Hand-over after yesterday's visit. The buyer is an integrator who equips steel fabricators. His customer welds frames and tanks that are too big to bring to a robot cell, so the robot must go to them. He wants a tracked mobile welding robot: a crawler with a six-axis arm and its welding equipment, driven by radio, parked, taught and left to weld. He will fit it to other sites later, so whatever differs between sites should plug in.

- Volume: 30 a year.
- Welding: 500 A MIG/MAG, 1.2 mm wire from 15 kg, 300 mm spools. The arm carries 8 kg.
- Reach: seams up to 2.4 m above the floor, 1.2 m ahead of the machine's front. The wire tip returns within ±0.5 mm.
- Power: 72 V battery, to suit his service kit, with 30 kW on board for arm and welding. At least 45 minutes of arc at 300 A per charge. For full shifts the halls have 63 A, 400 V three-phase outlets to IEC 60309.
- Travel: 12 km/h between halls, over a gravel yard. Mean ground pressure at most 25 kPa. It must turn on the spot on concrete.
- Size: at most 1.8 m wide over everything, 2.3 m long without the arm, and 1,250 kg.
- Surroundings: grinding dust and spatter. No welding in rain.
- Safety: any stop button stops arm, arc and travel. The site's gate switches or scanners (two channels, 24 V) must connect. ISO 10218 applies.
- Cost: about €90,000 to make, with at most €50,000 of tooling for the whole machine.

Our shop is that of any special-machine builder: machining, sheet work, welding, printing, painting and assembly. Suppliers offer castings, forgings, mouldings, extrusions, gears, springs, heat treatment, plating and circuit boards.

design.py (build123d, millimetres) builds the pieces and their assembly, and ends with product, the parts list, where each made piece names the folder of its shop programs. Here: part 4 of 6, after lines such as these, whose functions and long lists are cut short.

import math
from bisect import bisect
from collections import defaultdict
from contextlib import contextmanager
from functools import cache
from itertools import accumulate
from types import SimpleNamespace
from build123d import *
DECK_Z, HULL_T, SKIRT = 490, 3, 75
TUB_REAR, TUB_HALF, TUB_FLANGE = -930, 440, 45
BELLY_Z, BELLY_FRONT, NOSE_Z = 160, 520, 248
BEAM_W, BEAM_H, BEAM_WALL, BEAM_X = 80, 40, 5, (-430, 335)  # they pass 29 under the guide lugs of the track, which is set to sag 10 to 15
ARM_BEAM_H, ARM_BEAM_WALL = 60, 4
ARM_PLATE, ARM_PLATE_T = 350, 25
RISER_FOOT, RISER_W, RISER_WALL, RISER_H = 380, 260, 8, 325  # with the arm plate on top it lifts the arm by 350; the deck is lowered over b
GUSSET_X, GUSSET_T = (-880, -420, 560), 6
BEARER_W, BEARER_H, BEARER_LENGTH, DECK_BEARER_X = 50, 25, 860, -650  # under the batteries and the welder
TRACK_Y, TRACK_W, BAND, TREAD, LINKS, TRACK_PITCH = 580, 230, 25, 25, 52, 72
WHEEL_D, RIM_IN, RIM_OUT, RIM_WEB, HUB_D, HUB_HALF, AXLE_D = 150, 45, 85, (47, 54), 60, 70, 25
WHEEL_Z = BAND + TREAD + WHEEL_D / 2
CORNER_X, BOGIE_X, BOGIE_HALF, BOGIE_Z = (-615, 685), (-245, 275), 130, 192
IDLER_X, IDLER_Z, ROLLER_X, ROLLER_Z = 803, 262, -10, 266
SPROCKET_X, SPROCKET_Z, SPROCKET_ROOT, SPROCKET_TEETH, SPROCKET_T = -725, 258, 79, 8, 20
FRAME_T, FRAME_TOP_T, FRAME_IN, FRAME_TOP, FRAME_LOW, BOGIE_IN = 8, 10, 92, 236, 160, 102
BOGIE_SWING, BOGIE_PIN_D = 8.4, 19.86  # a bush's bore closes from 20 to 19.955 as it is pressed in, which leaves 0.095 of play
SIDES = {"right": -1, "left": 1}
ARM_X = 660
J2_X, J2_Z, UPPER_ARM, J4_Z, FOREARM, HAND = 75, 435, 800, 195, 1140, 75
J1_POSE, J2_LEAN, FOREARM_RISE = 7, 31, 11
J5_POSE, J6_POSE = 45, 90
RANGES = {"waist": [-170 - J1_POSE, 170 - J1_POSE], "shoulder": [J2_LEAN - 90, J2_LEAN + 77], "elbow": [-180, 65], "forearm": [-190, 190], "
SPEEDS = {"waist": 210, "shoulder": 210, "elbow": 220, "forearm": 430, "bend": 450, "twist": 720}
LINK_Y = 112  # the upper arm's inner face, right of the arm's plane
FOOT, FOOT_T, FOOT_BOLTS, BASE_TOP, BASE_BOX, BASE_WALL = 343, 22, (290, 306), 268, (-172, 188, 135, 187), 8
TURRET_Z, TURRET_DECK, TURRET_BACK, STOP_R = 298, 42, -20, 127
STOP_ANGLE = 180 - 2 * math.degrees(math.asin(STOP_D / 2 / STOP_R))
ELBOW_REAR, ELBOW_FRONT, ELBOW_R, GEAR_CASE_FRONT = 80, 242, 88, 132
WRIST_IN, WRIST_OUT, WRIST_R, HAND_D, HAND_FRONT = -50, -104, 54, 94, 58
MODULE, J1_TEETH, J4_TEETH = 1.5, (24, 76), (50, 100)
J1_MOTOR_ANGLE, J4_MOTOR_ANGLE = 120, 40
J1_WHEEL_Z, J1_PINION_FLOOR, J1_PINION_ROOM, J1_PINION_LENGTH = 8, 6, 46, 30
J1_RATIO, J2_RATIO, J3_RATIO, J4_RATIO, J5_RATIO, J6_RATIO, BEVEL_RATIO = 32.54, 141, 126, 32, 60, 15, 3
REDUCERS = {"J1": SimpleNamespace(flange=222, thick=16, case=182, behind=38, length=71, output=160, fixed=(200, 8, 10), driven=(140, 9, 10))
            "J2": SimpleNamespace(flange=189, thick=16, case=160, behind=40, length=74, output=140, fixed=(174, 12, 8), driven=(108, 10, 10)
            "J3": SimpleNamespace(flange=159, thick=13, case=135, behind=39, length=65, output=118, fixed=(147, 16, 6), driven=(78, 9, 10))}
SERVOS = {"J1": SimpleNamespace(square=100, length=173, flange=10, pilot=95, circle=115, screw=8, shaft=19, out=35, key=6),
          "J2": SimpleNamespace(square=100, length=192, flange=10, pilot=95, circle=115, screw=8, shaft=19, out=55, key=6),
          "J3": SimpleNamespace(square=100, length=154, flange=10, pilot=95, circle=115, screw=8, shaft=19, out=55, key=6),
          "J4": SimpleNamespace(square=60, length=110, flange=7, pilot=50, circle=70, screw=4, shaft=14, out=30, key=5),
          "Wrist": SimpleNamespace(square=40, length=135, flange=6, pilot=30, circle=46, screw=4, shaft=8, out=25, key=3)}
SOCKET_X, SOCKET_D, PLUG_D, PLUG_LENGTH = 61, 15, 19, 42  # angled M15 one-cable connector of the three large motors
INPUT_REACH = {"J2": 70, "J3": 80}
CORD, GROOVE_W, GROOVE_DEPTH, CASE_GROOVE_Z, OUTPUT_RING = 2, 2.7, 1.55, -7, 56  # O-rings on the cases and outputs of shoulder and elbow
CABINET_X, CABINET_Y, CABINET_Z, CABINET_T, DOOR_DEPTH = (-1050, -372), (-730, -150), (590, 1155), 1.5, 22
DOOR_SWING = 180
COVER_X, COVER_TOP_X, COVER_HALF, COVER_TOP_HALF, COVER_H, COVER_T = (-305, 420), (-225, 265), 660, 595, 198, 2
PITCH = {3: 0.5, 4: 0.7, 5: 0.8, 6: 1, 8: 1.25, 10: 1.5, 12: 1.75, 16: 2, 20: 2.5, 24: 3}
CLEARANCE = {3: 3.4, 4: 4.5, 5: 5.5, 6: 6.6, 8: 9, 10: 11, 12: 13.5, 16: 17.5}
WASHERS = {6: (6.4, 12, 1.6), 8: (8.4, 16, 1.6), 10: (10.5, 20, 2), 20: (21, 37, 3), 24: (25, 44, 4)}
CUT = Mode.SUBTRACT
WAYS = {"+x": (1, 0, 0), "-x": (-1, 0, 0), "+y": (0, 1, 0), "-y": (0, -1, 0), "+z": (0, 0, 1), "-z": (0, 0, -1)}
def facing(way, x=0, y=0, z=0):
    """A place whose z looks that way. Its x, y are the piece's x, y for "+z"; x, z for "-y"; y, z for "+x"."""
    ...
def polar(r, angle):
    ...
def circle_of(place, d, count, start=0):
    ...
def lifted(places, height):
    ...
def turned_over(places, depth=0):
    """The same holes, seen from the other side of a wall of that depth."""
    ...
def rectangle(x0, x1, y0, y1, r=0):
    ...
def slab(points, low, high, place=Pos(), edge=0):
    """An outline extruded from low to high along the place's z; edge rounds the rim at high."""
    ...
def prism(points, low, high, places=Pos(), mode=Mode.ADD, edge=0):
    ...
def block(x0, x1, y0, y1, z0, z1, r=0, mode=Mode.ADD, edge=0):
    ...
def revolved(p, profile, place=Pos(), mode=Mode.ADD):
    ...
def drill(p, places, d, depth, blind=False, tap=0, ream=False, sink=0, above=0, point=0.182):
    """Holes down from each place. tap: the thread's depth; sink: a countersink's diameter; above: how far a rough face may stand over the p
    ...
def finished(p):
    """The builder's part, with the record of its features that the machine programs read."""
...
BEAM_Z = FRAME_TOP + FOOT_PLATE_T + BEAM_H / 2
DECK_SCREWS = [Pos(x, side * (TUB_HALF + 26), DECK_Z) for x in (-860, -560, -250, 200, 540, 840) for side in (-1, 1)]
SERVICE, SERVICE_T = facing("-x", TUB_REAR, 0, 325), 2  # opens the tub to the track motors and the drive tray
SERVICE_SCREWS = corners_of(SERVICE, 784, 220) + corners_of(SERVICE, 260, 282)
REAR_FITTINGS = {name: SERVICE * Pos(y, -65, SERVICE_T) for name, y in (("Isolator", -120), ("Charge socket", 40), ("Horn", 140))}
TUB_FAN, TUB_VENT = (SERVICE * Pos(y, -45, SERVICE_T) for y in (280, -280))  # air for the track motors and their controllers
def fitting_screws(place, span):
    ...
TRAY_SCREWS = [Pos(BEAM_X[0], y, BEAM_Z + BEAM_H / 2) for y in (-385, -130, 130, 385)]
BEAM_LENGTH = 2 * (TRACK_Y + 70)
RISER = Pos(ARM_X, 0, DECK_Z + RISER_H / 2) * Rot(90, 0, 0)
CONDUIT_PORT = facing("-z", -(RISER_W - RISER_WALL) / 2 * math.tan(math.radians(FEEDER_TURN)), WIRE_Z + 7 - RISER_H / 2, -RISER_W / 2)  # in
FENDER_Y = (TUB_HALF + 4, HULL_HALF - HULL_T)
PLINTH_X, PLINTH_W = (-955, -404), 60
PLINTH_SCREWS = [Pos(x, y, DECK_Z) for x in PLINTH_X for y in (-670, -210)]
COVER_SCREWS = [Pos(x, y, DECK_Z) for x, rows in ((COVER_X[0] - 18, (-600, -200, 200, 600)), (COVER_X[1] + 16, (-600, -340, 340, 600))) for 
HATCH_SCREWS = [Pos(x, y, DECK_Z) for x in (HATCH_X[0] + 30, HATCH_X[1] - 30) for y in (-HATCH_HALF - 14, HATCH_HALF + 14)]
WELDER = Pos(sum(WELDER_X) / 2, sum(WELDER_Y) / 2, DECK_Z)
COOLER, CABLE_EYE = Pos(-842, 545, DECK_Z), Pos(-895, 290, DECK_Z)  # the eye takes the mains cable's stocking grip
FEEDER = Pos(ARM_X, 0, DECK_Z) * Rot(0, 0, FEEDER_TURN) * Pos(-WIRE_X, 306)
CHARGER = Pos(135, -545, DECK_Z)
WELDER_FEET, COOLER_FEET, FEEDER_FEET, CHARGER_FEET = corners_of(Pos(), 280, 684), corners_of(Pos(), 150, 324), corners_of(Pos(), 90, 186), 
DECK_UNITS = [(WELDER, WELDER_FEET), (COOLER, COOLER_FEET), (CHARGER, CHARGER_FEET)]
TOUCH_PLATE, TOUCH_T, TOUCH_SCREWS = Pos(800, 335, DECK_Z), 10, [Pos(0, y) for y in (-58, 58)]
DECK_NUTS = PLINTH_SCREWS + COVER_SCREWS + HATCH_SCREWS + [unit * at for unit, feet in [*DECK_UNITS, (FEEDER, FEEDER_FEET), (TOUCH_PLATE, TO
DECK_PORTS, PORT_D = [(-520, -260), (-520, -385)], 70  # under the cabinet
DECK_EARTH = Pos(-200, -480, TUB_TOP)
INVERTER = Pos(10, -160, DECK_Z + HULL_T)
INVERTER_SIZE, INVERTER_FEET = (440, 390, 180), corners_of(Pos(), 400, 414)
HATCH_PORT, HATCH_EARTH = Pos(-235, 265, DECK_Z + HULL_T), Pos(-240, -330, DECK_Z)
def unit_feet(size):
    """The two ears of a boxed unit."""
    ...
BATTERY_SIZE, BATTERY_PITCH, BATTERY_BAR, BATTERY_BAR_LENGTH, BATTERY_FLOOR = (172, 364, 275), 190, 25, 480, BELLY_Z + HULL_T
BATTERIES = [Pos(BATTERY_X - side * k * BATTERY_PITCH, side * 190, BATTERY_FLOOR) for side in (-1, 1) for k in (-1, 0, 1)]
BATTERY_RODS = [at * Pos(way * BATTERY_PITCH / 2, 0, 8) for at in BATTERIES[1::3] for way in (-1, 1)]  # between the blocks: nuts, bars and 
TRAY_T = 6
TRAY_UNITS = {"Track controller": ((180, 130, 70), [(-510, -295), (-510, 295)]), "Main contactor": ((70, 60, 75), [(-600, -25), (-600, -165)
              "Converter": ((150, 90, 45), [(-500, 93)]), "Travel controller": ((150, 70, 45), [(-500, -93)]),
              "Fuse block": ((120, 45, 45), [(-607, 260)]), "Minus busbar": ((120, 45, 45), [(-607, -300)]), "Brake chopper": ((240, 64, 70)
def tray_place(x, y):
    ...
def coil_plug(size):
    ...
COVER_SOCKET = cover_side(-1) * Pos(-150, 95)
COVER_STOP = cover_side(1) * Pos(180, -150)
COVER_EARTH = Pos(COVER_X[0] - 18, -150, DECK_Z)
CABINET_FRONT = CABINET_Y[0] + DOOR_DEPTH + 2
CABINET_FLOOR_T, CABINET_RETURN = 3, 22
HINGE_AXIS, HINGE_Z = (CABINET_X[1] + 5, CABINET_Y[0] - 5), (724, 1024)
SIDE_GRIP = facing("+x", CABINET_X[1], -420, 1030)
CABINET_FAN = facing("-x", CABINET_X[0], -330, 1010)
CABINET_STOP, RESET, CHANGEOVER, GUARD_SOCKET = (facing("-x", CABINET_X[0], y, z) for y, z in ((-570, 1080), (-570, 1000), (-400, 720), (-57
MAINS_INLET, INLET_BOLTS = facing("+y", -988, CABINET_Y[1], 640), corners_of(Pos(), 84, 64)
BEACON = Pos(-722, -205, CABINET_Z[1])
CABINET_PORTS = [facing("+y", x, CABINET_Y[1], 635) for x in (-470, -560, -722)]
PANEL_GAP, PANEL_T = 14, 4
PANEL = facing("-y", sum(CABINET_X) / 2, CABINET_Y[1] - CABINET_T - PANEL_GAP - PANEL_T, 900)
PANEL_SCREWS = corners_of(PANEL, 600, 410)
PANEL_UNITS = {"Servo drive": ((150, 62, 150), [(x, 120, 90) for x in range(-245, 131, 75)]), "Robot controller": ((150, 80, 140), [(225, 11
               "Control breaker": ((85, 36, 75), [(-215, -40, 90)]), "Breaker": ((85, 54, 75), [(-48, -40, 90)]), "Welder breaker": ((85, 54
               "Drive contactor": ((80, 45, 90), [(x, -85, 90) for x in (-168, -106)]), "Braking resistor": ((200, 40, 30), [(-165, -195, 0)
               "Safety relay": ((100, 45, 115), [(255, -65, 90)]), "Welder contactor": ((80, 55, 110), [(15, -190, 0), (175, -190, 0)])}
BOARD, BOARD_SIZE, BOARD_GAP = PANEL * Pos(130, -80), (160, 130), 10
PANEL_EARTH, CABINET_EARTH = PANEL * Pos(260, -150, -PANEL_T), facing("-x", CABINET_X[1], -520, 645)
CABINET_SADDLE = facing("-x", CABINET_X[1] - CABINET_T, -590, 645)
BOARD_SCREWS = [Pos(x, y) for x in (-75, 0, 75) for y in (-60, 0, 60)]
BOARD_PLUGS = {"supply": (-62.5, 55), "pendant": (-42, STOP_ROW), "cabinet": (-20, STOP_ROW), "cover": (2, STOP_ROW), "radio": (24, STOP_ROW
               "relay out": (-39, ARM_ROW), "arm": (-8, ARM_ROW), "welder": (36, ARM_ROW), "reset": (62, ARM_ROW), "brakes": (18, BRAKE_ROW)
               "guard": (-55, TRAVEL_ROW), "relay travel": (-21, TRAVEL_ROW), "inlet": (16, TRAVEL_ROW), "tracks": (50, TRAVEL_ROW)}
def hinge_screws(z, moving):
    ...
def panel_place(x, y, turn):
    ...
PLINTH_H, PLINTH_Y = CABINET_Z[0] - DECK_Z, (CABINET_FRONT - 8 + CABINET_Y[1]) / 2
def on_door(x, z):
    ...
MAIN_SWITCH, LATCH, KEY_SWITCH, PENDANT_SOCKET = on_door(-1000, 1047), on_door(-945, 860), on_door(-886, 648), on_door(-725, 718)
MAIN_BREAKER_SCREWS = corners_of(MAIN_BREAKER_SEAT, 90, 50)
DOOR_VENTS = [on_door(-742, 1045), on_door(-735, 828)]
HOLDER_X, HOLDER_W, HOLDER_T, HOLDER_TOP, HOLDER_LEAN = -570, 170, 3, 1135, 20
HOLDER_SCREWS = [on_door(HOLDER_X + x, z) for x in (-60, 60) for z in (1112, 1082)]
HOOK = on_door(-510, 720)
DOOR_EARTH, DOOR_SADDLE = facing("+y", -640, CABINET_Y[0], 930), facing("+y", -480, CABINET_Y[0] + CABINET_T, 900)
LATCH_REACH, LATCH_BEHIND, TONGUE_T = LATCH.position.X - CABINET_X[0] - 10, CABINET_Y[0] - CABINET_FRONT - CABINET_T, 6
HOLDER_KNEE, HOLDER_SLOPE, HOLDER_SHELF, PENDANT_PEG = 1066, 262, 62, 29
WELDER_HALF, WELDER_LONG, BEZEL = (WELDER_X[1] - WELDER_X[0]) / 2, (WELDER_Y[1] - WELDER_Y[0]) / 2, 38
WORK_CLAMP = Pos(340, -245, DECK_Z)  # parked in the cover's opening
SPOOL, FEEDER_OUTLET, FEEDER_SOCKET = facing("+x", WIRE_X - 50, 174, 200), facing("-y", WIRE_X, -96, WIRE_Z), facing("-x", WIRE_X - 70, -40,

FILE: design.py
@cache
def make_spool():
    """15 kg of 1.2 wire on a 300 x 100 spool."""
    with BuildPart() as p:
        revolved(p, [(52, 0), (300, 0), (300, 4), (280, 4), (280, 96), (300, 96), (300, 100), (52, 100)])
        add([Rot(0, 0, a) * slab(rectangle(60, 140, -2, 2), 98.5, 100) for a in range(0, 360, 15)], mode=CUT)
    return finished(p)


@cache
def make_spool_nut():
    with BuildPart() as p:
        revolved(p, [(0, 116), (40, 116), (40, 100), (76, 100), (76, 120, 4), (0, 120)])
    return finished(p)


@cache
def make_charger():
    with BuildPart() as p:
        block(-108, 108, -42, 42, 0, 4, 4)
        block(-86, 86, -72, 60, 4, 122, 5, edge=3)
        prism(rectangle(-35, 35, 68, 104, 3), 70.5, 72, facing("-y"), CUT)
        drill(p, lifted(CHARGER_FEET, 4), CLEARANCE[6], 4)
    return finished(p)


# ======== Assembly: every copy with its place, its body and its step of the order ========

PLACES, BODIES, STANDARD = defaultdict(list), defaultdict(list, hull=[]), {}
JOINS, JOINTS, COUPLES, STOPS, DRIVES, ORDER = [], [], [], [], [], []
BENCH = [ORDER]
FLIP = Rot(180, 0, 0)


def listed(vector):
    return [round(v, 5) + 0.0 for v in vector]


def direction(way):
    """A named way, or the z of a place."""
    return Vector(WAYS[way]) if isinstance(way, str) else Plane(way).z_dir


def copy_of(name, place, body):
    PLACES[name].append(place)
    BODIES[body].append(f"{name}-{len(PLACES[name])}")
    return BODIES[body][-1]


def step(copies, *moves, **words):
    """moves: way, distance, way, distance, ... from its place outward; a negative distance goes against the way."""
    legs = [direction(way) * distance for way, distance in zip(moves[::2], moves[1::2])]
    words |= {"path": [listed(leg) for leg in legs]} if len(legs) > 1 else {"from": listed(legs[0].normalized()), "travel": round(legs[0].length)} if legs else {}
    BENCH[-1].append({"put": copies, **words})
    return copies


def put(name, place, body, *moves, **words):
    """One copy in a step of its own. A single number: it comes from so far along its own z."""
    return step([copy_of(name, place, body)], *((place, *moves) if len(moves) == 1 else moves), **words)[0]


def put_all(name, places, body, travel, *onward):
    """Copies that lie apart and come the same way, along their z."""
    return step([copy_of(name, at, body) for at in places], places[0], travel, *onward)


def put_unit(parts, *moves):
    """The parts (name, place, body) of one bought unit."""
    return step([copy_of(*part) for part in parts], *moves)


@contextmanager
def group(name, *moves):
    """What is built aside and then put on as one."""
    BENCH.append([])
    yield
    ORDER.append({"group": name, "steps": BENCH.pop()})
    step(["@" + name], *moves)


def join(kind, first, *others):
    JOINS.extend([first, other, kind] for other in others)


def standard(name, bought, places, body, travel, *onward):
    STANDARD[name] = {"bought": bought, **({"finish": "zinc steel"} if name.startswith(("Nut", "Lock nut", "Washer", "Bolt")) else {})}
    return put_all(name, places, body, travel, *onward)


def screws(d, length, places, body, kind="Screw", onward=()):
    norm = {"Screw": "ISO4762 M", "Button screw": "ISO7380 M", "Countersunk screw": "ISO10642 M", "Bolt": "ISO4017 M", "Set screw": "ISO4026 M", "Tapping screw": "TAPPING ", "Rod": "ROD M"}[kind]
    return standard(f"{kind} {'M' * (d in PITCH)}{d}x{length}", f"{norm}{d}x{length}", places, body, length + 5, *onward)


def buttons(d, length, places, body="hull"):
    return screws(d, length, places, body, "Button screw")


def tapping(places, body, length=9.5):
    return screws(4.2, length, places, body, "Tapping screw")


def washers(d, places, body):
    """Gives the places on top of them."""
    standard(f"Washer M{d}", f"ISO7089 M{d}", places, body, 40)
    return lifted(places, WASHERS[d][2])


def nuts(d, places, body):
    return standard(f"Nut M{d}", f"ISO4032 M{d}", places, body, 40)


def lock_nuts(d, places, body, *onward):
    return standard(f"Lock nut M{d}", f"ISO7040 M{d}", places, body, 50, *onward)


def clinch(sheet_copy, places, t):
    """Nuts pressed into the far side of a sheet, for screws that go in at those places."""
    join("press", sheet_copy, *standard("Clinch nut M6", "CLINCH M6", turned_over(places, t), "hull", 10))


def earth_stud(sheet_copy, place, t, body="hull"):
    """The wire's ring lug lies under the washer, on bare metal."""
    join("press", sheet_copy, *standard("Earth stud M6x16", "STUD M6x16", [place], body, -20))
    lock_nuts(6, washers(6, lifted([place], t), body), body)


def bearing(name, place, inner, outer, travel):
    return put_unit([(f"{name} inner ring", place, inner), (f"{name} outer ring", place, outer)], place, travel)


def hinge(name, on, place, **words):
    """The joint that turns the body of that name about the place's z."""
    JOINTS.append({"name": name, "type": "hinge", "on": on, "moves": name, "at": listed(place.position), "axis": listed(direction(place)), **words})


def couple(follows, drive, ratio, between, **words):
    COUPLES.append({"follows": follows, "drive": drive, "between": between, **({"ratio": ratio} if ratio else {}), **words})


# ---- Hull and running gear

def weld_hull():
    tub = put("Tub", Pos(), "hull")
    plates = [put("Nose plate", Pos(), "hull", "+x", 400), put("Rear plate", Pos(), "hull", "-x", 40), put("Battery frame", Pos(), "hull", 400)]
    for side in SIDES.values():
        plates.append(put("Doubler", across(SPROCKET_X, SPROCKET_Z, TUB_IN if side > 0 else DOUBLER_T - TUB_IN), "hull", "+y", -20 * side, "+z", 350))
        plates += [put("Gusset", Pos(x, 0, TUB_TOP) * Rot(0, 0, 90 - 90 * side) * facing("+x", -GUSSET_T / 2, TUB_HALF), "hull", "+y", 80 * side) for x in GUSSET_X]
    plates += put_all("Bearer", [Pos(at.position.X, 0, BELLY_Z - BEARER_H / 2) for at in BATTERIES[:3]], "hull", -40)
    for x in BEAM_X:
        plates.append(beam := put("Cross beam", Pos(x, 0, BEAM_Z), "hull", "-y", BEAM_LENGTH))
        join("weld", beam, *put_all("Foot plate", [Pos(x, side * TRACK_Y, FRAME_TOP) for side in SIDES.values()], "hull", -100))
    beams = put_all("Arm beam", [Pos(ARM_X + way * FOOT_BOLTS[0] / 2, 0, DECK_Z - ARM_PLATE_T - ARM_BEAM_H / 2) for way in (-1, 1)], "hull", 120)
    join("weld", tub, *plates, *beams)
    join("weld", foot := put("Riser foot", Pos(ARM_X, 0, DECK_Z), "hull", 60), *beams)
    join("weld", riser := put("Riser", RISER, "hull", "+z", 60), foot)
    join("weld", put("Arm plate", BASE, "hull", 60), riser)
    clinch(tub, lifted(DECK_SCREWS, -HULL_T), HULL_T)
    clinch(plates[1], SERVICE_SCREWS, HULL_T)


def fit_track_drive(hand, side):
    body, axis = f"{hand} sprocket", Pos(SPROCKET_X, 0, SPROCKET_Z) * Rot(0, 0, 90 + 90 * side) * facing("-y")
    hinge(body, "hull", across(SPROCKET_X, SPROCKET_Z, side * TRACK_Y) * FLIP)
    face = axis * Pos(0, 0, DRIVE_FACE)
    motor = put_unit([("Track motor", face, "hull"), ("Track motor output", face, body)], axis, -15, "+z", 350)
    # 16 N m through 16:1 at 94%; a pivot turn on concrete asks 240. The top speed of 15 km/h lies in the weakened field, at 6930 rpm
    DRIVES.append({"joint": body, "by": motor, "rated": 240, "peak": 480, "speed": 2600, "brake": True})
    with group(f"{hand} drive", axis, 120):
        housing = put("Drive housing", axis, "hull")
        inner = bearing("Drive bearing", axis * Pos(0, 0, DRIVE_BEARINGS[0]), body, "hull", -40)
        shaft = put("Drive shaft", axis, body, -230)
        put("Drive spacer", axis * Pos(0, 0, DRIVE_BEARINGS[0] + 17), body, 200)
        outer = bearing("Drive bearing", axis * Pos(0, 0, DRIVE_BEARINGS[1]), body, "hull", 130)
        join("press", housing, inner[1], outer[1])
        for width, d, low, high in DRIVE_KEYS:
            put(f"Key {width}x{high - low}", axis * facing("+x", d / 2 - width / 2) * Pos(0, low), body, 30)
        put("Sprocket hub", axis, body, 110)
        lock_nuts(24, washers(24, [axis * Pos(0, 0, HUB_END)], body), body)
    screws(10, 35, [axis * at for at in lifted(DRIVE_BOLTS, TUB_HALF + 12)], "hull")
    sprocket = put("Sprocket", axis * Pos(0, 0, SPROCKET_IN), body, 90)
    screws(10, 35, [axis * at for at in lifted(SPROCKET_BOLTS, SPROCKET_IN + SPROCKET_T)], body)
    return sprocket


def fit_wheel(name, kind, place, carrier, inside, way):
    """A wheel on two bearings; its axle is bolted through both plates. Gives its joint, a rim and a sleeve."""
    hinge(name, carrier, place * FLIP)
    ends, long = [place, place * FLIP], "Long " if inside > FRAME_IN else "Short "
    with group(name, way, 220):
        hub = put(f"{kind} hub", place, name)
        rims = [put(f"{kind} rim", end, name, 40) for end in ends]
        join("weld", hub, *rims)
        first = bearing("Wheel bearing", ends[0] * Pos(0, 0, HUB_HALF - 12), carrier, name, 30)
        put("Wheel spacer", place * Pos(0, 0, 12 - HUB_HALF), carrier, -150)
        second = bearing("Wheel bearing", ends[1] * Pos(0, 0, HUB_HALF - 12), carrier, name, 30)
        join("press", hub, first[1], second[1])
        sleeves = [put(long + "sleeve", end * Pos(0, 0, HUB_HALF), carrier, 30) for end in ends]
    put(long + "axle", place, carrier, 300)
    for end in ends:
        lock_nuts(20, washers(20, [end * Pos(0, 0, inside + FRAME_T)], carrier), carrier)
    return name, rims[0], sleeves[0]


def fit_track_frame(hand, side):
    y, wheels = side * TRACK_Y, []
    flat, middle = Pos(0, y, FRAME_TOP), across(0, 0, y)
    with group(f"{hand} track frame", "-z", 260):
        plates = [put("Frame side", middle * Pos(0, 0, FRAME_IN), "hull")]
        tops = [put(name, flat * Pos(0, 0, -FRAME_TOP_T), "hull", 60) for name in ("Rear frame top", "Front frame top")]
        plates.append(put("Frame side", middle * Pos(0, 0, -FRAME_IN - FRAME_T), "hull", -40))
        for top in tops:
            join("weld", top, *plates)
        join("weld", tops[1], put("Tension lug", flat * facing("+x", TENSION_X), "hull", "+z", 60))
        for x, end in zip(CORNER_X, ("rear", "front")):
            wheels.append(fit_wheel(f"{hand} {end} wheel", "Black", across(x, WHEEL_Z, y), "hull", FRAME_IN, "-z"))
        wheels.append(fit_wheel(f"{hand} upper roller", "Black", across(ROLLER_X, ROLLER_Z, y), "hull", FRAME_IN, "+z"))
        for k, (x, end) in enumerate(zip(BOGIE_X, ("rear", "front"))):
            bogie, pivot = f"{hand} {end} bogie", across(x, BOGIE_Z, y)
            hinge(bogie, "hull", pivot, range=[-BOGIE_SWING, BOGIE_SWING], holds_by="load")  # the ground under its two wheels sets it
            for plate, at in zip(plates, (pivot, pivot * FLIP)):
                join("press", plate, put("Bogie bush", at, "hull", 40))
            put("Bogie pin", pivot, bogie, 240)
            for z, travel in ((BOGIE_IN, 30), (-BOGIE_IN - FRAME_T, -30)):
                put("Bogie plate", pivot * Pos(0, 0, z), bogie, travel)
            for at in (pivot, pivot * FLIP):
                put("Large washer M8", at * Pos(0, 0, BOGIE_IN + FRAME_T), bogie, 20)
                screws(8, 20, [at * Pos(0, 0, BOGIE_IN + FRAME_T + 3)], bogie, "Bolt")
            for n, way in enumerate((-1, 1), 1 + 2 * k):
                wheels.append(fit_wheel(f"{hand} road wheel {n}", "Red", across(x + way * BOGIE_HALF, WHEEL_Z, y), bogie, BOGIE_IN, "-z"))
                STOPS.append({"joint": bogie, "at": way * BOGIE_SWING, "between": [wheels[-1][2], plates[0]]})
        with group(f"{hand} tension screw", "-x", 80):
            screws(16, TENSION_BOLT, [flat * facing("-x", FORK_X[0] - 22 - TENSION_BOLT, 0, TENSION_Z - FRAME_TOP)], "hull", "Bolt")
            standard("Nut M16", "ISO4032 M16", [flat * facing("-x", TENSION_X, 0, TENSION_Z - FRAME_TOP)], "hull", -90)
        put("Idler fork", flat, "hull", 90)
        screws(10, 20, washers(10, [flat * at for at in lifted(FORK_BOLTS, FRAME_T)], "hull"), "hull", "Bolt")
        wheels.append(fit_wheel(f"{hand} idler", "Black", across(IDLER_X, IDLER_Z, y), "hull", FRAME_IN, "+x"))
    screws(10, 20, [at for x in BEAM_X for at in foot_bolts(flat * Pos(x, 0, FOOT_PLATE_T))], "hull", "Bolt")
    return wheels


def fit_running_gear():
    for hand, side in SIDES.items():
        sprocket, wheels = fit_track_drive(hand, side), fit_track_frame(hand, side)
        track = put("Track", across(0, 0, side * TRACK_Y), "hull", in_place="wound")
        for joint, rim, _ in wheels:
            couple(joint, f"{hand} sprocket", 0, [rim, sprocket], belt=track)


def screw_unit(name, size, place, length):
    put(name, place, "hull", 60)
    screws(4, length, [place * at for at in lifted(unit_feet(size), 3)], "hull")


def fit_flanged(name, place, span, body="hull", thick=4):
    """A fitting that goes into a panel from outside, with a screw on each side."""
    put(name, place, body, 60)
    tapping(lifted(fitting_screws(place, span), thick), body, 13 if thick > 3 else 9.5)


def fit_button(name, place, t, body="hull"):
    put(name, place, body, 60)
    put("Button nut", place * Pos(0, 0, -t - 6), body, -50)


def fit_batteries():
    put_all("Battery", BATTERIES, "hull", 340)
    top = BATTERY_FLOOR + BATTERY_SIZE[2] + BATTERY_BAR
    put_all("Battery bar", [Pos(at.position.X, at.position.Y, top - BATTERY_BAR / 2) * Rot(0, 0, 90) for at in BATTERIES[1::3]], "hull", 70)
    screws(8, 315, lifted(BATTERY_RODS, 307.5), "hull", "Rod")
    lock_nuts(8, washers(8, [Pos(at.position.X, at.position.Y, top) for at in BATTERY_RODS], "hull"), "hull")


def fit_electrics():
    with group("drive tray", "+z", 220):
        put("Drive tray", Pos(), "hull")
        for name, (size, spots) in TRAY_UNITS.items():
            for spot in spots:
                screw_unit(name, size, tray_place(*spot), 10)
    screws(4, 10, lifted(TRAY_SCREWS, TRAY_T), "hull")
    with group("service panel", "-x", 80):
        put("Service panel", Pos(), "hull")
        for name in ("Isolator", "Charge socket", "Horn"):
            fit_flanged(name, REAR_FITTINGS[name], 62)
        fit_flanged("Fan", TUB_FAN, 132, thick=6)
        fit_flanged("Vent", TUB_VENT, 126, thick=6)
    buttons(6, 12, lifted(SERVICE_SCREWS, SERVICE_T))


def fit_deck():
    with group("deck", "+z", 380):
        clinch(deck := put("Deck", Pos(), "hull"), DECK_NUTS, HULL_T)
        for side in SIDES.values():
            fender = put("Fender", Pos(0, side * sum(FENDER_Y) / 2), "hull", "+x", 120)
            join("weld", fender, deck, put("Fender cheek", across(0, 0, FENDER_Y[0] if side > 0 else HULL_T - FENDER_Y[0]), "hull", "+x", 100))
        join("weld", deck, put("Bearer", Pos(DECK_BEARER_X, 0, TUB_TOP - BEARER_H / 2), "hull", -40))
        earth_stud(deck, DECK_EARTH, HULL_T)
        put("Cable eye", CABLE_EYE, "hull", 30)
        nuts(10, washers(10, turned_over([CABLE_EYE], HULL_T), "hull"), "hull")
        join("snap", deck, *put_all("Port grommet", [Pos(x, y, DECK_Z) for x, y in DECK_PORTS], "hull", 20))
    buttons(6, 12, DECK_SCREWS)
    fit_batteries()
    with group("hatch", "+z", 30):
        clinch(hatch := put("Hatch", Pos(), "hull"), [INVERTER * at for at in INVERTER_FEET], HULL_T)
        earth_stud(hatch, HATCH_EARTH, HULL_T)
        join("snap", hatch, put("Port grommet", HATCH_PORT, "hull", 20))
    buttons(6, 12, lifted(HATCH_SCREWS, HULL_T))
    put("Inverter", INVERTER, "hull", 60)
    buttons(6, 12, [INVERTER * at for at in lifted(INVERTER_FEET, 4)])
    put_unit([("Welder", WELDER, "hull"), *(("Welder end", WELDER * Rot(0, 0, a) * facing("-y", y=BEZEL - WELDER_LONG), "hull") for a in (0, 180))], "+z", 60)
    for name, place in (("Cooler", COOLER), ("Charger", CHARGER)):
        put(name, place, "hull", 60)
    buttons(6, 12, [unit * at for unit, feet in DECK_UNITS for at in lifted(feet, 4)])
    put("Touch plate", TOUCH_PLATE, "hull", 30)
    screws(6, 20, [TOUCH_PLATE * at for at in lifted(TOUCH_SCREWS, TOUCH_T)], "hull")
    join("magnet", deck, put("Work clamp", WORK_CLAMP, "hull", 60))
    with group("cover", "+z", 220):
        cover, back = put("Cover", Pos(), "hull"), put("Cover back", Pos(), "hull", "-x", 60)
        join("weld", cover, back, *(put(f"{hand.title()} cover cheek", Pos(), "hull", "+x", 60) for hand in SIDES))
        earth_stud(back, COVER_EARTH, COVER_T)
        fit_flanged("Service socket", COVER_SOCKET, 62)
        fit_button("Stop button", COVER_STOP, COVER_T)
    buttons(6, 12, lifted(COVER_SCREWS, COVER_T))


# ---- Cabinet

PENDANT = on_door(HOLDER_X, HOLDER_KNEE) * Pos(0, 0, 2 * HOLDER_T) * Rot(-HOLDER_LEAN, 0, 0) * Pos(0, -HOLDER_SLOPE - HOLDER_T, -HOLDER_T)


def fit_cabinet():
    for x in PLINTH_X:
        with group(f"plinth at {-x}", "+z", 60):
            plinth, half = Pos(x, PLINTH_Y, DECK_Z + PLINTH_H / 2), (CABINET_Y[1] - CABINET_FRONT) / 2
            box = put("Plinth", plinth, "hull")
            for at, way in zip((at for at in PLINTH_SCREWS if at.position.X == x), ("-y", "+y")):
                put("Plinth sleeve", at * Pos(0, 0, 3), "hull", way, 90)
            join("press", box, *(put("Plinth cap", plinth * Rot(0, 0, a) * facing("-y", y=-half), "hull", 30) for a in (0, 180)))
    with group("cabinet", "+z", 100):
        join("weld", shell := put("Cabinet shell", Pos(), "hull"), floor := put("Cabinet floor", Pos(), "hull", -40), put("Cabinet roof", Pos(), "hull", 40))
        join("snap", shell, *put_all("Wall grommet", CABINET_PORTS, "hull", 20))
        join("snap", floor, *put_all("Port grommet", [Pos(x, y, CABINET_Z[0] + CABINET_FLOOR_T) for x, y in DECK_PORTS], "hull", 20))
        earth_stud(shell, CABINET_EARTH, CABINET_T)
        put("Mains inlet", MAINS_INLET, "hull", 60)
        screws(6, 20, [MAINS_INLET * at for at in lifted(INLET_BOLTS, 6)], "hull")
        lock_nuts(6, washers(6, [MAINS_INLET * at for at in turned_over(INLET_BOLTS, CABINET_T)], "hull"), "hull", "+x", 40, "+z", 40, "-y", 560)
        join("glue", shell, put("Cable saddle", CABINET_SADDLE, "hull", "-x", 60, "-y", 180))
    screws(6, 110, lifted(PLINTH_SCREWS, PLINTH_H + CABINET_FLOOR_T), "hull", onward=("+z", 100, "-y", 620))
    step([copy_of("Panel spacer", at, "hull") for at in lifted(PANEL_SCREWS, -PANEL_GAP - PANEL_T)], "-y", 580)
    with group("mounting panel", "-y", 600):
        clinch(panel := put("Mounting panel", PANEL, "hull"), turned_over(PANEL_SCREWS, PANEL_T), PANEL_T)
        earth_stud(panel, PANEL_EARTH, PANEL_T)
        for name, (size, spots) in PANEL_UNITS.items():
            for spot in spots:
                screw_unit(name, size, panel_place(*spot), 8)
        put_all("Board spacer", [BOARD * at for at in BOARD_SCREWS], "hull", 30)
        put("Stop board", BOARD * Pos(0, 0, BOARD_GAP), "hull", 180)
        screws(3, 16, [BOARD * at for at in lifted(BOARD_SCREWS, BOARD_GAP + 1.6)], "hull")
    buttons(6, 25, turned_over(PANEL_SCREWS, PANEL_GAP + PANEL_T + CABINET_T))
    fit_flanged("Fan", CABINET_FAN, 132, thick=6)
    fit_flanged("Changeover switch", CHANGEOVER, 62)
    fit_flanged("Guard socket", GUARD_SOCKET, 62)
    fit_button("Stop button", CABINET_STOP, CABINET_T)
    fit_button("Reset button", RESET, CABINET_T)
    put("Main breaker", MAIN_SWITCH, "hull", "+x", 40, "-y", 160)
    buttons(6, 12, [MAIN_SWITCH * at for at in lifted(MAIN_BREAKER_SCREWS, CABINET_T)])
    fit_flanged("Side grip", SIDE_GRIP, 84, thick=3)
    fit_flanged("Beacon", BEACON, 74, thick=3)
    with group("door", "+x", 18, "-y", 80):
        door = put("Door", Pos(), "door")
        join("glue", door, put("Door gasket", Pos(), "door", "+y", 40), put("Cable saddle", DOOR_SADDLE, "door", 20))
        earth_stud(door, DOOR_EARTH, CABINET_T, "door")
        fit_flanged("Pendant socket", PENDANT_SOCKET, 122, "door", 3)
        for at in DOOR_VENTS:
            fit_flanged("Vent", at, 126, "door", 6)
        fit_button("Key switch", KEY_SWITCH, CABINET_T, "door")
        fit_flanged("Cable hook", HOOK, 24, "door", HOLDER_T)
        with group("pendant holder", "-y", 40):
            holder = put("Pendant holder", Pos(), "door")
            for x, travel in ((-HOLDER_W / 2, -20), (HOLDER_W / 2 - HOLDER_T, 20)):
                join("weld", holder, put("Holder cheek", facing("+x", HOLDER_X + x, CABINET_Y[0], HOLDER_KNEE), "door", travel))
        tapping(lifted(HOLDER_SCREWS, HOLDER_T), "door")
        latch = put_unit([("Latch body", LATCH, "door"), ("Latch handle", LATCH, "latch")], LATCH, 60)
        tapping([LATCH * Pos(0, y, 5) for y in (-104, 17)], "door", 13)
        put("Latch tongue", LATCH * Pos(0, 0, LATCH_BEHIND), "latch", -30)
        put("Large washer M5", LATCH * Pos(0, 0, LATCH_BEHIND - TONGUE_T) * FLIP, "latch", 30)
        buttons(5, 12, [LATCH * Pos(0, 0, LATCH_BEHIND - TONGUE_T - 2) * FLIP], "latch")
    for z in HINGE_Z:
        put_unit([("Fixed hinge leaf", Pos(*HINGE_AXIS, z), "hull"), ("Door hinge leaf", Pos(*HINGE_AXIS, z), "door")], "+x", 60)
        for body in ("hull", "door"):
            tapping(lifted(hinge_screws(z, body == "door"), 3), body)
    fit_flanged("Main switch", MAIN_SWITCH, 62, "door")
    join("rests", holder, put_unit([("Pendant", PENDANT, "door"), ("Pendant stop", PENDANT * Pos(70, 232, 58), "door")], PENDANT * facing("+y"), 14, PENDANT, 170)[0])
    hinge("door", "hull", Pos(*HINGE_AXIS, HINGE_Z[0]), range=[0, DOOR_SWING], after={"latch": 90}, holds_by="hand")
    hinge("latch", "door", LATCH, range=[0, 90], holds_by=latch)


# ---- Arm

BASE = Pos(ARM_X, 0, DECK_Z + RISER_H + ARM_PLATE_T)
WAIST = BASE * Rot(0, 0, J1_POSE)
TURRET = WAIST * Pos(0, 0, TURRET_Z)
SHOULDER = WAIST * Pos(J2_X, 0, J2_Z) * Rot(0, -90 - J2_LEAN, 0)
UPPER = SHOULDER * Pos(0, -LINK_Y, 0) * Rot(90, 0, 0)
ELBOW = SHOULDER * Pos(UPPER_ARM, 0, 0) * Rot(0, 90 + J2_LEAN - FOREARM_RISE, 0)
FORE = ELBOW * Pos(0, 0, J4_Z)
WRIST = FORE * Pos(FOREARM, 0, 0) * Rot(0, J5_POSE, 0)
TWIST = WRIST * facing("+x") * Rot(0, 0, J6_POSE)
CRASH = TWIST * Pos(0, 0, HAND + INSULATOR_T)
TORCH = CRASH * Pos(0, 0, CRASH_LENGTH)
NECK_FOOT, SEAM_SENSOR = TORCH * NECK_SEAT, TORCH * SENSOR_SEAT


def in_mesh(teeth, angle):
    """The turn that puts a pinion, standing at that angle from its wheel's first tooth, in mesh."""
    return Rot(0, 0, (180 + angle * teeth[1]) / teeth[0] % (360 / teeth[0]))


def servo(name, place, body, rotor, turn=Rot()):
    hinge(rotor, body, place)
    return put_unit([(f"{name} motor", place, body), (f"{name} rotor", place * turn, rotor)])


def bolt_servo(name, place, body, length):
    screws(SERVOS[name].screw, length, lifted(servo_screws(name, place), SERVOS[name].flange), body)
    if SERVOS[name].square > 60:
        put("Motor plug", at := place * servo_socket(name), body, at, 14, at * facing("+x"), 120)


def drive(joint, motor, rated, peak, **words):
    DRIVES.append({"joint": joint, "by": motor, "rated": rated, "peak": peak, "speed": SPEEDS[joint], "brake": True, **words})


def fit_reducer(name, face, body, hub, length):
    """A reducer with an O-ring on its case and one in its output's face. Gives the output."""
    r = REDUCERS[name]
    with group(f"{name} reducer", face, 90):
        _, output = put_unit([(f"{name} reducer case", face, body), (f"{name} reducer output", hub * Pos(0, 0, 4 + r.behind - r.length), "shoulder")])
        standard(f"{name} case O-ring", f"ORING {r.case - 3}x{CORD}", [face * Pos(0, 0, CASE_GROOVE_Z)], body, -50)
        standard("Output O-ring", f"ORING {OUTPUT_RING}x{CORD}", [hub * Pos(0, 0, 4 - GROOVE_DEPTH / 2)], "shoulder", 20)
    screws(r.fixed[2], length, lifted(reducer_screws(name, face), r.thick), body)
    return output


def fit_input(name, joint, place, body, reducer, ratio, rated, peak):
    """A servo motor with the reducer's input gear on its shaft."""
    rotor = f"{joint} rotor"
    with group(f"{joint} motor", place, 130):
        drive(joint, servo(name, place, body, rotor), rated, peak)
        gear = put(f"{name} input gear", place, rotor, -50)
        screws(6, INPUT_REACH[name] - SERVOS[name].out + 10, [place * Pos(0, 0, -INPUT_REACH[name]) * FLIP], rotor)
    bolt_servo(name, place, body, 20)
    couple(rotor, joint, ratio, [gear, reducer], unit=True)

def fit_waist():
    join("press", put("Arm base", BASE, "hull"), buffer := put("Stop buffer", BASE * STOP_SEAT, "hull", 60))
    with group("connector plate", BASE * BASE_PORT, 40):
        earth_stud(put("Connector plate", BASE * BASE_PORT, "hull"), BASE * BASE_PORT * BASE_EARTH, 3)
        for name, at in BASE_SOCKETS.items():
            put(f"{name} socket", BASE * BASE_PORT * at, "hull", 30)
            put("Socket nut", BASE * BASE_PORT * at * Pos(0, 0, -9), "hull", -30)
            put(f"{name} gland", BASE * BASE_PORT * at, "hull", -30)
    buttons(5, 12, [BASE * at for at in lifted(BASE_PORT_SCREWS, 3)])
    buttons(6, 12, [BASE * at for at in BASE_BLANKS])
    r, seat, wheel_at = REDUCERS["J1"], Pos(0, 0, BASE_TOP), TURRET * Pos(0, 0, J1_WHEEL_Z)
    _, carrier, centre = put_unit([("J1 reducer case", BASE * seat, "hull"), ("J1 reducer output", WAIST * seat, "waist"), ("J1 centre gear", wheel_at, "waist gear")], "+z", 70)
    screws(10, 30, lifted(reducer_screws("J1", BASE * seat), r.thick), "hull")
    join("press", centre, put("Tube seal", wheel_at * Pos(0, 0, J1_SEAL_Z) * FLIP, "waist gear", 260))
    wheel = put("J1 wheel", wheel_at, "waist gear", 30)
    screws(4, 20, [wheel_at * at for at in lifted(J1_WHEEL_SCREWS, 14)], "waist gear")
    hinge("waist", "hull", WAIST * seat, range=RANGES["waist"])
    hinge("waist gear", "waist", wheel_at)
    with group("turret", "+z", 130):
        turret = put("Turret", TURRET, "waist")
        join("press", turret, dog := put("Stop buffer", TURRET * STOP_DOG, "waist", 70))
        screws(8, 10, [TURRET * J1_GREASE], "waist", "Set screw")
        screws(6, 12, [TURRET * at for at in RING_BLANKS], "waist")
        join("press", turret, put("Cable tube", TURRET * Pos(0, 0, -66), "waist", -70))
        at, turn = TURRET * J1_MOTOR, in_mesh(J1_TEETH, J1_MOTOR_ANGLE)
        with group("waist motor", at, 240):
            drive("waist", servo("J1", at, "waist", "waist rotor", turn), 390, 1180)
            pinion = put("J1 pinion", pinion_at := at * turn * Pos(0, 0, -SERVOS["J1"].out), "waist rotor", -50)
            screws(5, 6, [pinion_at * J1_PINION_SCREW], "waist rotor", "Set screw")
        bolt_servo("J1", at, "waist", 25)
        output = fit_reducer("J2", TURRET * J2_FACE, "waist", UPPER, 30)
        fit_input("J2", "shoulder", TURRET * J2_MOTOR, "waist", output, J2_RATIO, 767, 1960)
        put("Turret hood", TURRET, "waist", 200)
        tapping([TURRET * at for at in turned_over(HOOD_SCREWS, TURRET_DECK - TURRET_UNDER - 5)], "waist", 32)
    screws(10, 85, turned_over(reducer_screws("J1", WAIST * seat, True), r.behind), "waist")
    couple("waist gear", "waist", J1_RATIO, [centre, carrier], unit=True)
    couple("waist rotor", "waist gear", -J1_TEETH[1] / J1_TEETH[0], [pinion, wheel])
    STOPS.extend({"joint": "waist", "at": round(way * STOP_ANGLE - J1_POSE, 1), "between": [dog, buffer]} for way in (-1, 1))


def close_hub(name, x, length):
    (d, floor), seat = HUB_POCKET[name], UPPER * Pos(x, 0, CAP_SEAT[name])
    screws(REDUCERS[name].driven[2], length, reducer_screws(name, UPPER * Pos(x, 0, floor), True), "shoulder")
    screws(8, 10, [UPPER * at * Pos(0, 0, floor - at.position.Z) for at in UPPER_CLAMPS if at.position.X == x], "shoulder", "Set screw")
    put(f"{name} cap", seat, "shoulder", 30)
    buttons(4, 10, circle_of(seat * Pos(0, 0, 3), d + 9, 3, 60), "shoulder")


def fit_upper_arm():
    hinge("shoulder", "waist", SHOULDER * facing("+y"), range=RANGES["shoulder"])
    with group("upper arm", UPPER, 60):
        put("Upper arm", UPPER, "shoulder")
        put("Upper arm lid", UPPER * UPPER_WINDOW * FLIP, "shoulder", 20)
        buttons(4, 8, [UPPER * at for at in lifted(UPPER_LID_SCREWS, 2)], "shoulder")
        for pad in LOOM_PADS:
            put("Loom cradle", UPPER * pad, "shoulder", 30)
            put("Loom clamp", UPPER * pad * Pos(0, 0, LOOM_Z), "shoulder", 30)
            buttons(5, 35, [UPPER * pad * at for at in lifted(LOOM_SCREWS, LOOM_Z + 4)], "shoulder")
        for boss in UPPER_BOSSES:
            buttons(6, 12, [UPPER * boss], "shoulder")
    close_hub("J2", 0, 40)


def fit_roll_drive(wheel):
    gearhead, turn = ELBOW * GEARHEAD, in_mesh(J4_TEETH, J4_MOTOR_ANGLE - 90)
    motor_at = gearhead * Pos(0, 0, GEARHEAD_LENGTH)
    hinge("forearm pinion", "elbow", gearhead)
    put("Mesh bush", ELBOW * MESH_BUSH, "elbow", 160)
    with group("forearm motor", gearhead, 160):
        _, shaft, sun = put_unit([("Gearhead", gearhead, "elbow"), ("Gearhead output", gearhead * turn, "forearm pinion"), ("Gearhead input", gearhead, "forearm rotor")])
        hinge("forearm rotor", "elbow", motor_at)
        drive("forearm", put_unit([("J4 motor", motor_at, "elbow"), ("J4 rotor", motor_at, "forearm rotor")], motor_at, 50), 70, 140)
        bolt_servo("J4", motor_at, "elbow", 16)
    pinion = put("J4 pinion", gearhead * turn, "forearm pinion", -70)
    put("Large washer M5", end := gearhead * Pos(0, 0, -38.3) * FLIP, "forearm pinion", 40)
    buttons(5, 12, [end * Pos(0, 0, 2)], "forearm pinion")
    # With both gears in and the brake released, the mesh is set through the pinion's windows; only then are bush and gearhead made fast
    screws(5, 6, lifted([ELBOW * MESH_LOCK], 6), "elbow", "Set screw", onward=(ELBOW * MESH_LOCK, 30))
    screws(5, 20, turned_over([gearhead * at for at in GEARHEAD_SCREWS], GEAR_CASE_FRONT - GEAR_CASE_FLOOR), "elbow", onward=(gearhead, -40))
    couple("forearm pinion", "forearm", -J4_TEETH[1] / J4_TEETH[0], [pinion, wheel])
    couple("forearm rotor", "forearm pinion", J4_RATIO, [sun, shaft], unit=True)


def fit_elbow():
    hinge("elbow", "shoulder", ELBOW * facing("+y"), range=RANGES["elbow"], holds_by=["J3 reducer case-1", "J3 reducer output-1"])  # the motor's brake holds it through the reducer
    axis, face = ELBOW * J4_AXIS, ELBOW * J3_FACE
    along = lambda x: axis * Pos(0, 0, x)
    with group("elbow", face, -60):
        housing = put("Elbow housing", ELBOW, "elbow")
        output = fit_reducer("J3", face, "elbow", UPPER * Pos(UPPER_ARM, 0), 25)
        fit_input("J3", "elbow", ELBOW * J3_MOTOR, "elbow", output, J3_RATIO, 343, 1000)
        put("J3 motor cover", ELBOW * J3_MOTOR, "elbow", 180)
        screws(4, 12, [ELBOW * at for at in lifted(J3_LID_SCREWS, 4)], "elbow")
        join("press", housing, put("Loom boot", ELBOW * facing("-y", LOOM_PORT[0], -74, LOOM_PORT[1]), "elbow", 50))
        # roll axis: two angular contact bearings, back to back, with their matched spacers
        bearing("Roll bearing", along(J4_BEARING_X[0]), "forearm", "elbow", 110)
        put("Outer roll spacer", along(J4_BEARING_X[0] + 10), "elbow", 100)
        put("Inner roll spacer", along(J4_BEARING_X[0] + 10), "forearm", 100)
        bearing("Roll bearing", along(J4_BEARING_X[1]), "forearm", "elbow", 40)
        ring = put("J4 ring", along(ELBOW_FRONT), "elbow", 30)
        screws(5, 20, [ELBOW * at for at in lifted(J4_RING_SCREWS, 13)], "elbow", "Countersunk screw")
        join("press", ring, put("Lip seal", along(ELBOW_FRONT + 5), "elbow", 30))
        put("J4 spindle", axis, "forearm", 130)
        hinge("forearm", "elbow", along(ELBOW_FRONT), range=RANGES["forearm"])
        wheel = put("J4 wheel", axis, "forearm", -100)
    close_hub("J3", UPPER_ARM, 40)
    join("glue", housing, put("Cable saddle", ELBOW * ELBOW_SADDLE, "elbow", 200))
    join("glue", put("Forearm", FORE, "forearm", axis, 40), put("Cable saddle", FORE * FOREARM_SADDLE, "forearm", 70))
    screws(6, 140, turned_over([along(J4_BEARING_X[0] - J4_WEB) * at for at in SPINDLE_SCREWS]), "forearm")
    fit_roll_drive(wheel)
    join("press", wheel, put("Lid seal", along(J4_SEAL_X) * FLIP, "forearm", 70))
    with group("gear lid", axis, -90):
        join("glue", put("Gear lid", ELBOW, "elbow"), put("Lid tube", axis, "elbow", 90))
    screws(4, 12, [ELBOW * at for at in lifted(GEAR_LID_SCREWS, 5)], "elbow")
    put("Cable hood", ELBOW, "elbow", axis, 200, ELBOW, -60)
    screws(4, 10, [ELBOW * at for at in lifted(CABLE_HOOD_SCREWS, 3)], "elbow", onward=(ELBOW * facing("+y"), 130))


def fit_wrist():
    cross, seat = WRIST * facing("-y"), FORE * facing("+y", FOREARM, J5_BEARING_Y[0])
    out = lambda z: cross * Pos(0, 0, z)
    hinge("bend", "forearm", WRIST * facing("+y"), range=RANGES["bend"])
    hinge("twist", "bend", TWIST, range=RANGES["twist"])
    hinge("cross shaft", "bend", cross)
    dowels = standard("Dowel 6x16", "ISO2338 6x16", [FORE * at for at in lifted(WRIST_DOWELS, -9)], "forearm", 30)
    join("press", "Forearm-1", *dowels)
    with group("wrist", FORE * WRIST_FACE, 170):
        put("Wrist housing", FORE, "forearm")
        put_unit([("Bend bearing outer ring", seat, "forearm"), ("Bend bearing inner ring", WRIST * facing("+y", y=J5_BEARING_Y[0]), "bend")], seat, 40)
        screws(4, 16, [seat * at for at in lifted(J5_RING_SCREWS, 10.6)], "forearm")
        with group("hand", cross, -90):
            hand = put("Hand", WRIST, "bend")
            join("press", hand, put("Tube seal", WRIST * facing("+x", HAND_SEAL_X), "bend", 100))
            with group("cross shaft", cross, 50):
                pilot = put("J5 pilot", cross, "bend")
                bearing("Cross bearing", out(40), "cross shaft", "bend", -30)
                bevel = put("Bevel pinion", cross, "cross shaft", -90)
                put("Cross spacer", out(48), "cross shaft", 80)
                bearing("Cross bearing", out(59), "cross shaft", "bend", 70)
            join("press", hand, pilot)
            with group("twist spindle", TWIST, 110):
                flange = put("Tool flange", TWIST, "twist")
                with group("twist ring", TWIST, -110):
                    join("press", put("J6 ring", WRIST * facing("+x", HAND_FRONT), "bend"), put("Flange seal", WRIST * facing("+x", HAND_FRONT + 2), "bend", 20))
                bearing("Twist bearing", TWIST * Pos(0, 0, J6_BEARING_X), "twist", "bend", -100)
                join("press", flange, wheel := put("Bevel wheel", TWIST, "twist", -90))
                join("press", flange, *standard("Dowel 4x10", "ISO2338 4x10", [TWIST * BEVEL_PIN], "twist", 20))
            screws(4, 12, [WRIST * at for at in lifted(J6_RING_SCREWS, 6)], "bend")
        crowns = [put("J5 crown", out(-J5_BEARING_Y[0]), "bend", 70)]
        screws(4, 25, [out(4 - J5_BEARING_Y[0]) * at for at in J5_HUB_SCREWS], "bend")
        crowns.append(put("J6 crown", cross, "cross shaft", 70))
        nuts(10, [out(100)], "cross shaft")
        put("Wrist cap", FORE * WRIST_CAP, "forearm", 30)
        buttons(4, 12, [FORE * at for at in lifted(WRIST_CAP_SCREWS, 5.5)], "forearm")
        pinions = []
        for joint, name, place, rating in (("bend", "J5", WRIST_MOTORS[0], {"rated": 18, "peak": 54}), ("twist", "J6", WRIST_MOTORS[1], {"rated": 14, "peak": 42, "with": "bend"})):
            at, rotor = FORE * place, f"{joint} rotor"
            inward = lambda depth: at * facing("-z", z=-depth)
            put("Pinion shim", inward(PINION_NUT), "forearm", -80)
            with group(f"{joint} pinion", at, 110):
                pinions.append(put(f"{name} pinion", at, rotor))
                bearing("Pinion bearing", inward(PINION_SHOULDER), rotor, "forearm", 70)
                put("Inner pinion spacer", inward(PINION_SHOULDER + PINION_BEARING_W), rotor, 70)
                put("Outer pinion spacer", inward(PINION_SHOULDER + PINION_BEARING_W), "forearm", 70)
                bearing("Pinion bearing", inward(PINION_NUT - PINION_BEARING_W), rotor, "forearm", 70)
                put("Pinion nut", inward(PINION_NUT), rotor, 40)
            put("Pinion sleeve", at, "forearm", 50)
            hinge(rotor, "forearm", at)
            drive(joint, put_unit([("Wrist motor", at, "forearm"), ("Wrist rotor", at, rotor)], at, 50), **rating)
            bolt_servo("Wrist", at, "forearm", 12)
        # Shims set the hypoid pinions; crowns and bevels come ground to their mounting distance.
        couple("bend rotor", "bend", J5_RATIO, [pinions[0], crowns[0]], unit=True)
        couple("cross shaft", "twist", BEVEL_RATIO, [bevel, wheel], unit=True)
        couple("twist rotor", "cross shaft", J6_RATIO, [pinions[1], crowns[1]], unit=True)
    for at in lifted(WRIST_SCREWS, WRIST_FLANGE):
        screws(6, 25, [FORE * at], "forearm", onward=(FORE, at.position.Z))
    put("Forearm lid", FORE, "forearm", FORE * facing("-y"), 30)
    screws(4, 12, [FORE * at for at in lifted(FOREARM_LID_SCREWS, 4)], "forearm")


def fit_torch():
    up = lambda z: TWIST * Pos(0, 0, z)
    dowel = lambda z, holes: standard("Dowel 4x12", "ISO2338 4x12", [up(z - 6) * at for at in holes], "twist", 30)
    join("press", "Tool flange-1", *dowel(HAND, TORCH_DOWEL))
    insulator = put("Torch insulator", up(HAND), "twist", 40)
    screws(4, 12, [up(HAND + INSULATOR_FLOOR) * at for at in TORCH_SCREWS], "twist")
    join("press", insulator, *dowel(HAND + INSULATOR_T, CRASH_DOWEL))
    put("Crash mount", CRASH, "twist", 40)
    screws(5, 50, [CRASH * at for at in lifted(CRASH_SCREWS, 40)], "twist")
    put("Torch body", TORCH, "twist", 40)
    with group("seam sensor", SEAM_SENSOR, 40):
        put("Sensor bracket", TORCH, "twist")
        put("Seam sensor", SEAM_SENSOR, "twist", 30)
        screws(4, 12, turned_over([SEAM_SENSOR * at for at in SENSOR_SCREWS], BRACKET_T), "twist")
    screws(5, 20, [TORCH * at for at in lifted(BRACKET_SCREWS, BRACKET_T)], "twist", "Countersunk screw")
    tip = NECK_FOOT * NECK_TIP
    put_unit([("Torch neck", NECK_FOOT, "twist"), ("Neck nut", NECK_FOOT, "twist")], TORCH, 50)
    put("Contact tip", tip * Pos(0, 0, 34), "twist", 20)
    put("Nozzle", tip, "twist", 70)


def fit_arm():
    join("press", "Arm plate-1", *standard("Dowel 10x28", "ISO2338 10x28", [BASE * at for at in lifted(BASE_DOWELS, -FOOT_T - 15)], "hull", 40))
    with group("arm", "+z", 60):
        for fit in (fit_waist, fit_upper_arm, fit_elbow, fit_wrist, fit_torch):
            fit()
    for at in BASE_BOLTS:
        screws(16, 45, [BASE * at], "hull", onward=("+y", at.position.Y))
    for name, at in BASE_SOCKETS.items():
        put(f"{name} plug", BASE * BASE_PORT * at, "hull", 40)


def fit_feeder():
    join("snap", "Riser-1", put("Conduit grommet", RISER * CONDUIT_PORT, "hull", 20))
    put("Feeder", FEEDER, "hull", 60)
    buttons(6, 12, [FEEDER * at for at in lifted(FEEDER_FEET, 4)])
    put("Spool", FEEDER * SPOOL, "hull", 130)
    put("Spool nut", FEEDER * SPOOL, "hull", 40)


def assemble():
    """Screws and plain nuts on the arm and the running gear go in with threadlocker, the grease plugs with sealant.
    The turret's seat, the motors' flanges, the bearing rings, the gear lid and the wrist cap lie on liquid gasket."""
    for fit in (weld_hull, fit_running_gear, fit_electrics, fit_deck, fit_cabinet, fit_arm, fit_feeder):
        fit()



EARTH, POWER, PLUS, SIGNAL = "#8fb81c plastic", "black rubber", "#c0161c plastic", "grey plastic"
BEND = 3.6  # least radius, in diameters


def spots_of(legs):
    """legs: (body, frame, points). A point is (x, y, z), or (x, y, z, way) where the cable runs in that direction of the frame."""
    return [(body, (frame * Pos(*q[:3])).position, direction(frame * facing(q[3])) if len(q) > 3 else None) for body, frame, points in legs for q in points]


def cable(d, finish, *legs):
    """A cable that hangs free, and passes its points smoothly."""
    spots = spots_of(legs)
    runs = [b[1] - a[1] for a, b in zip(spots, spots[1:])]
    smooth = [(a.normalized() * b.length + b.normalized() * a.length).normalized() for a, b in zip(runs[:1] + runs, runs + runs[-1:])]
    return {"d": d, "finish": finish, "through": [[body, listed(at), listed(way or free)] for (body, at, way), free in zip(spots, smooth)]}


def laid(d, finish, *legs, radius=0):
    """A cable in straight runs between rounded corners. A point with a way has a corner one bend before and after it."""
    spots, corners = spots_of(legs), []
    for k, (body, at, way) in enumerate(spots):
        corners += [(body, at + way * BEND * d * n) for n in (-(k > 0), int(k < len(spots) - 1))] if way else [(body, at)]
    runs = [b[1] - a[1] for a, b in zip(corners, corners[1:])]
    turns = [0, *(math.radians(a.get_angle(b)) for a, b in zip(runs, runs[1:])), 0]
    setbacks = [(radius or BEND * d) * math.tan(turn / 2) for turn in turns]
    shares = [run.length / max(run.length, a + b) for run, a, b in zip(runs, setbacks, setbacks[1:])]
    through = [(*corners[0], runs[0].normalized())]
    for k, turn in enumerate(turns):
        if turn > 0.01:
            (body, at), a, b, setback, count = corners[k], runs[k - 1].normalized(), runs[k].normalized(), setbacks[k] * min(shares[k - 1:k + 1]), math.ceil(turn / 0.8)
            r, inward = setback / math.tan(turn / 2), (b - a * a.dot(b)).normalized()
            through += [(body, at + a * (r * math.sin(t) - setback) + inward * r * (1 - math.cos(t)), a * math.cos(t) + inward * math.sin(t)) for t in (turn * n / count for n in range(count + 1))]
    through.append((*corners[-1], runs[-1].normalized()))
    apart = [spot for spot, after in zip(through, through[1:]) if (spot[1] - after[1]).length > 1] + through[-1:]
    return {"d": d, "finish": finish, "through": [[body, listed(at), listed(way)] for body, at, way in apart]}


def on_hull(*points):
    return "hull", Pos(), points


def leaving(place, z=0, body="hull"):
    return body, place, [(0, 0, z, "+z")]


def entering(place, z=0, body="hull"):
    return body, place, [(0, 0, z, "-z")]


def behind(place, depth, x=0, y=0):
    """The terminals on the back of a fitting in a panel."""
    return place * Pos(x, y, -depth) * FLIP


def plug(name, end, copy=0):
    """One of the two keyed plugs or covered terminals of a boxed unit."""
    w, _, h = (TRAY_UNITS | PANEL_UNITS)[name][0]
    return PLACES[name][copy] * Pos(end * w / 4, 0, h)


def coil(name, copy=0):
    return PLACES[name][copy] * coil_plug((TRAY_UNITS | PANEL_UNITS)[name][0])


def board_plug(name):
    return BOARD * Pos(*BOARD_PLUGS[name], BOARD_GAP + 12)


def motor_plug(name, body, copy=0):
    s, motor = SERVOS[name], PLACES[f"{name} motor"][copy]
    return entering(motor * (servo_socket(name) * Pos(0, 0, PLUG_LENGTH) if s.square > 60 else facing("+x", s.square / 2 + 14, 0, 0.7 * s.length) if s.square > 50 else Pos(7, 0, s.length + 8)), body=body)


def over(place, level):
    """The corner over a plug: at that z on the drive tray, at that y in the cabinet."""
    x, y, z = place.position
    return on_hull((x, y, level) if direction(place).Z > 0.5 else (x, level, z))


def rising(place, level):
    return on_hull(tuple(place.position)), over(place, level)


def landing(place, level):
    return rising(place, level)[::-1]


def jumper(d, finish, start, end, level):
    """A bridge between two plugs that look the same way."""
    return laid(d, finish, *rising(start, level), *landing(end, level))


def lug(body, stud, side):
    """The end of an earth wire, on that side of its stud."""
    return body, stud, [(*polar(6, side), 6)]
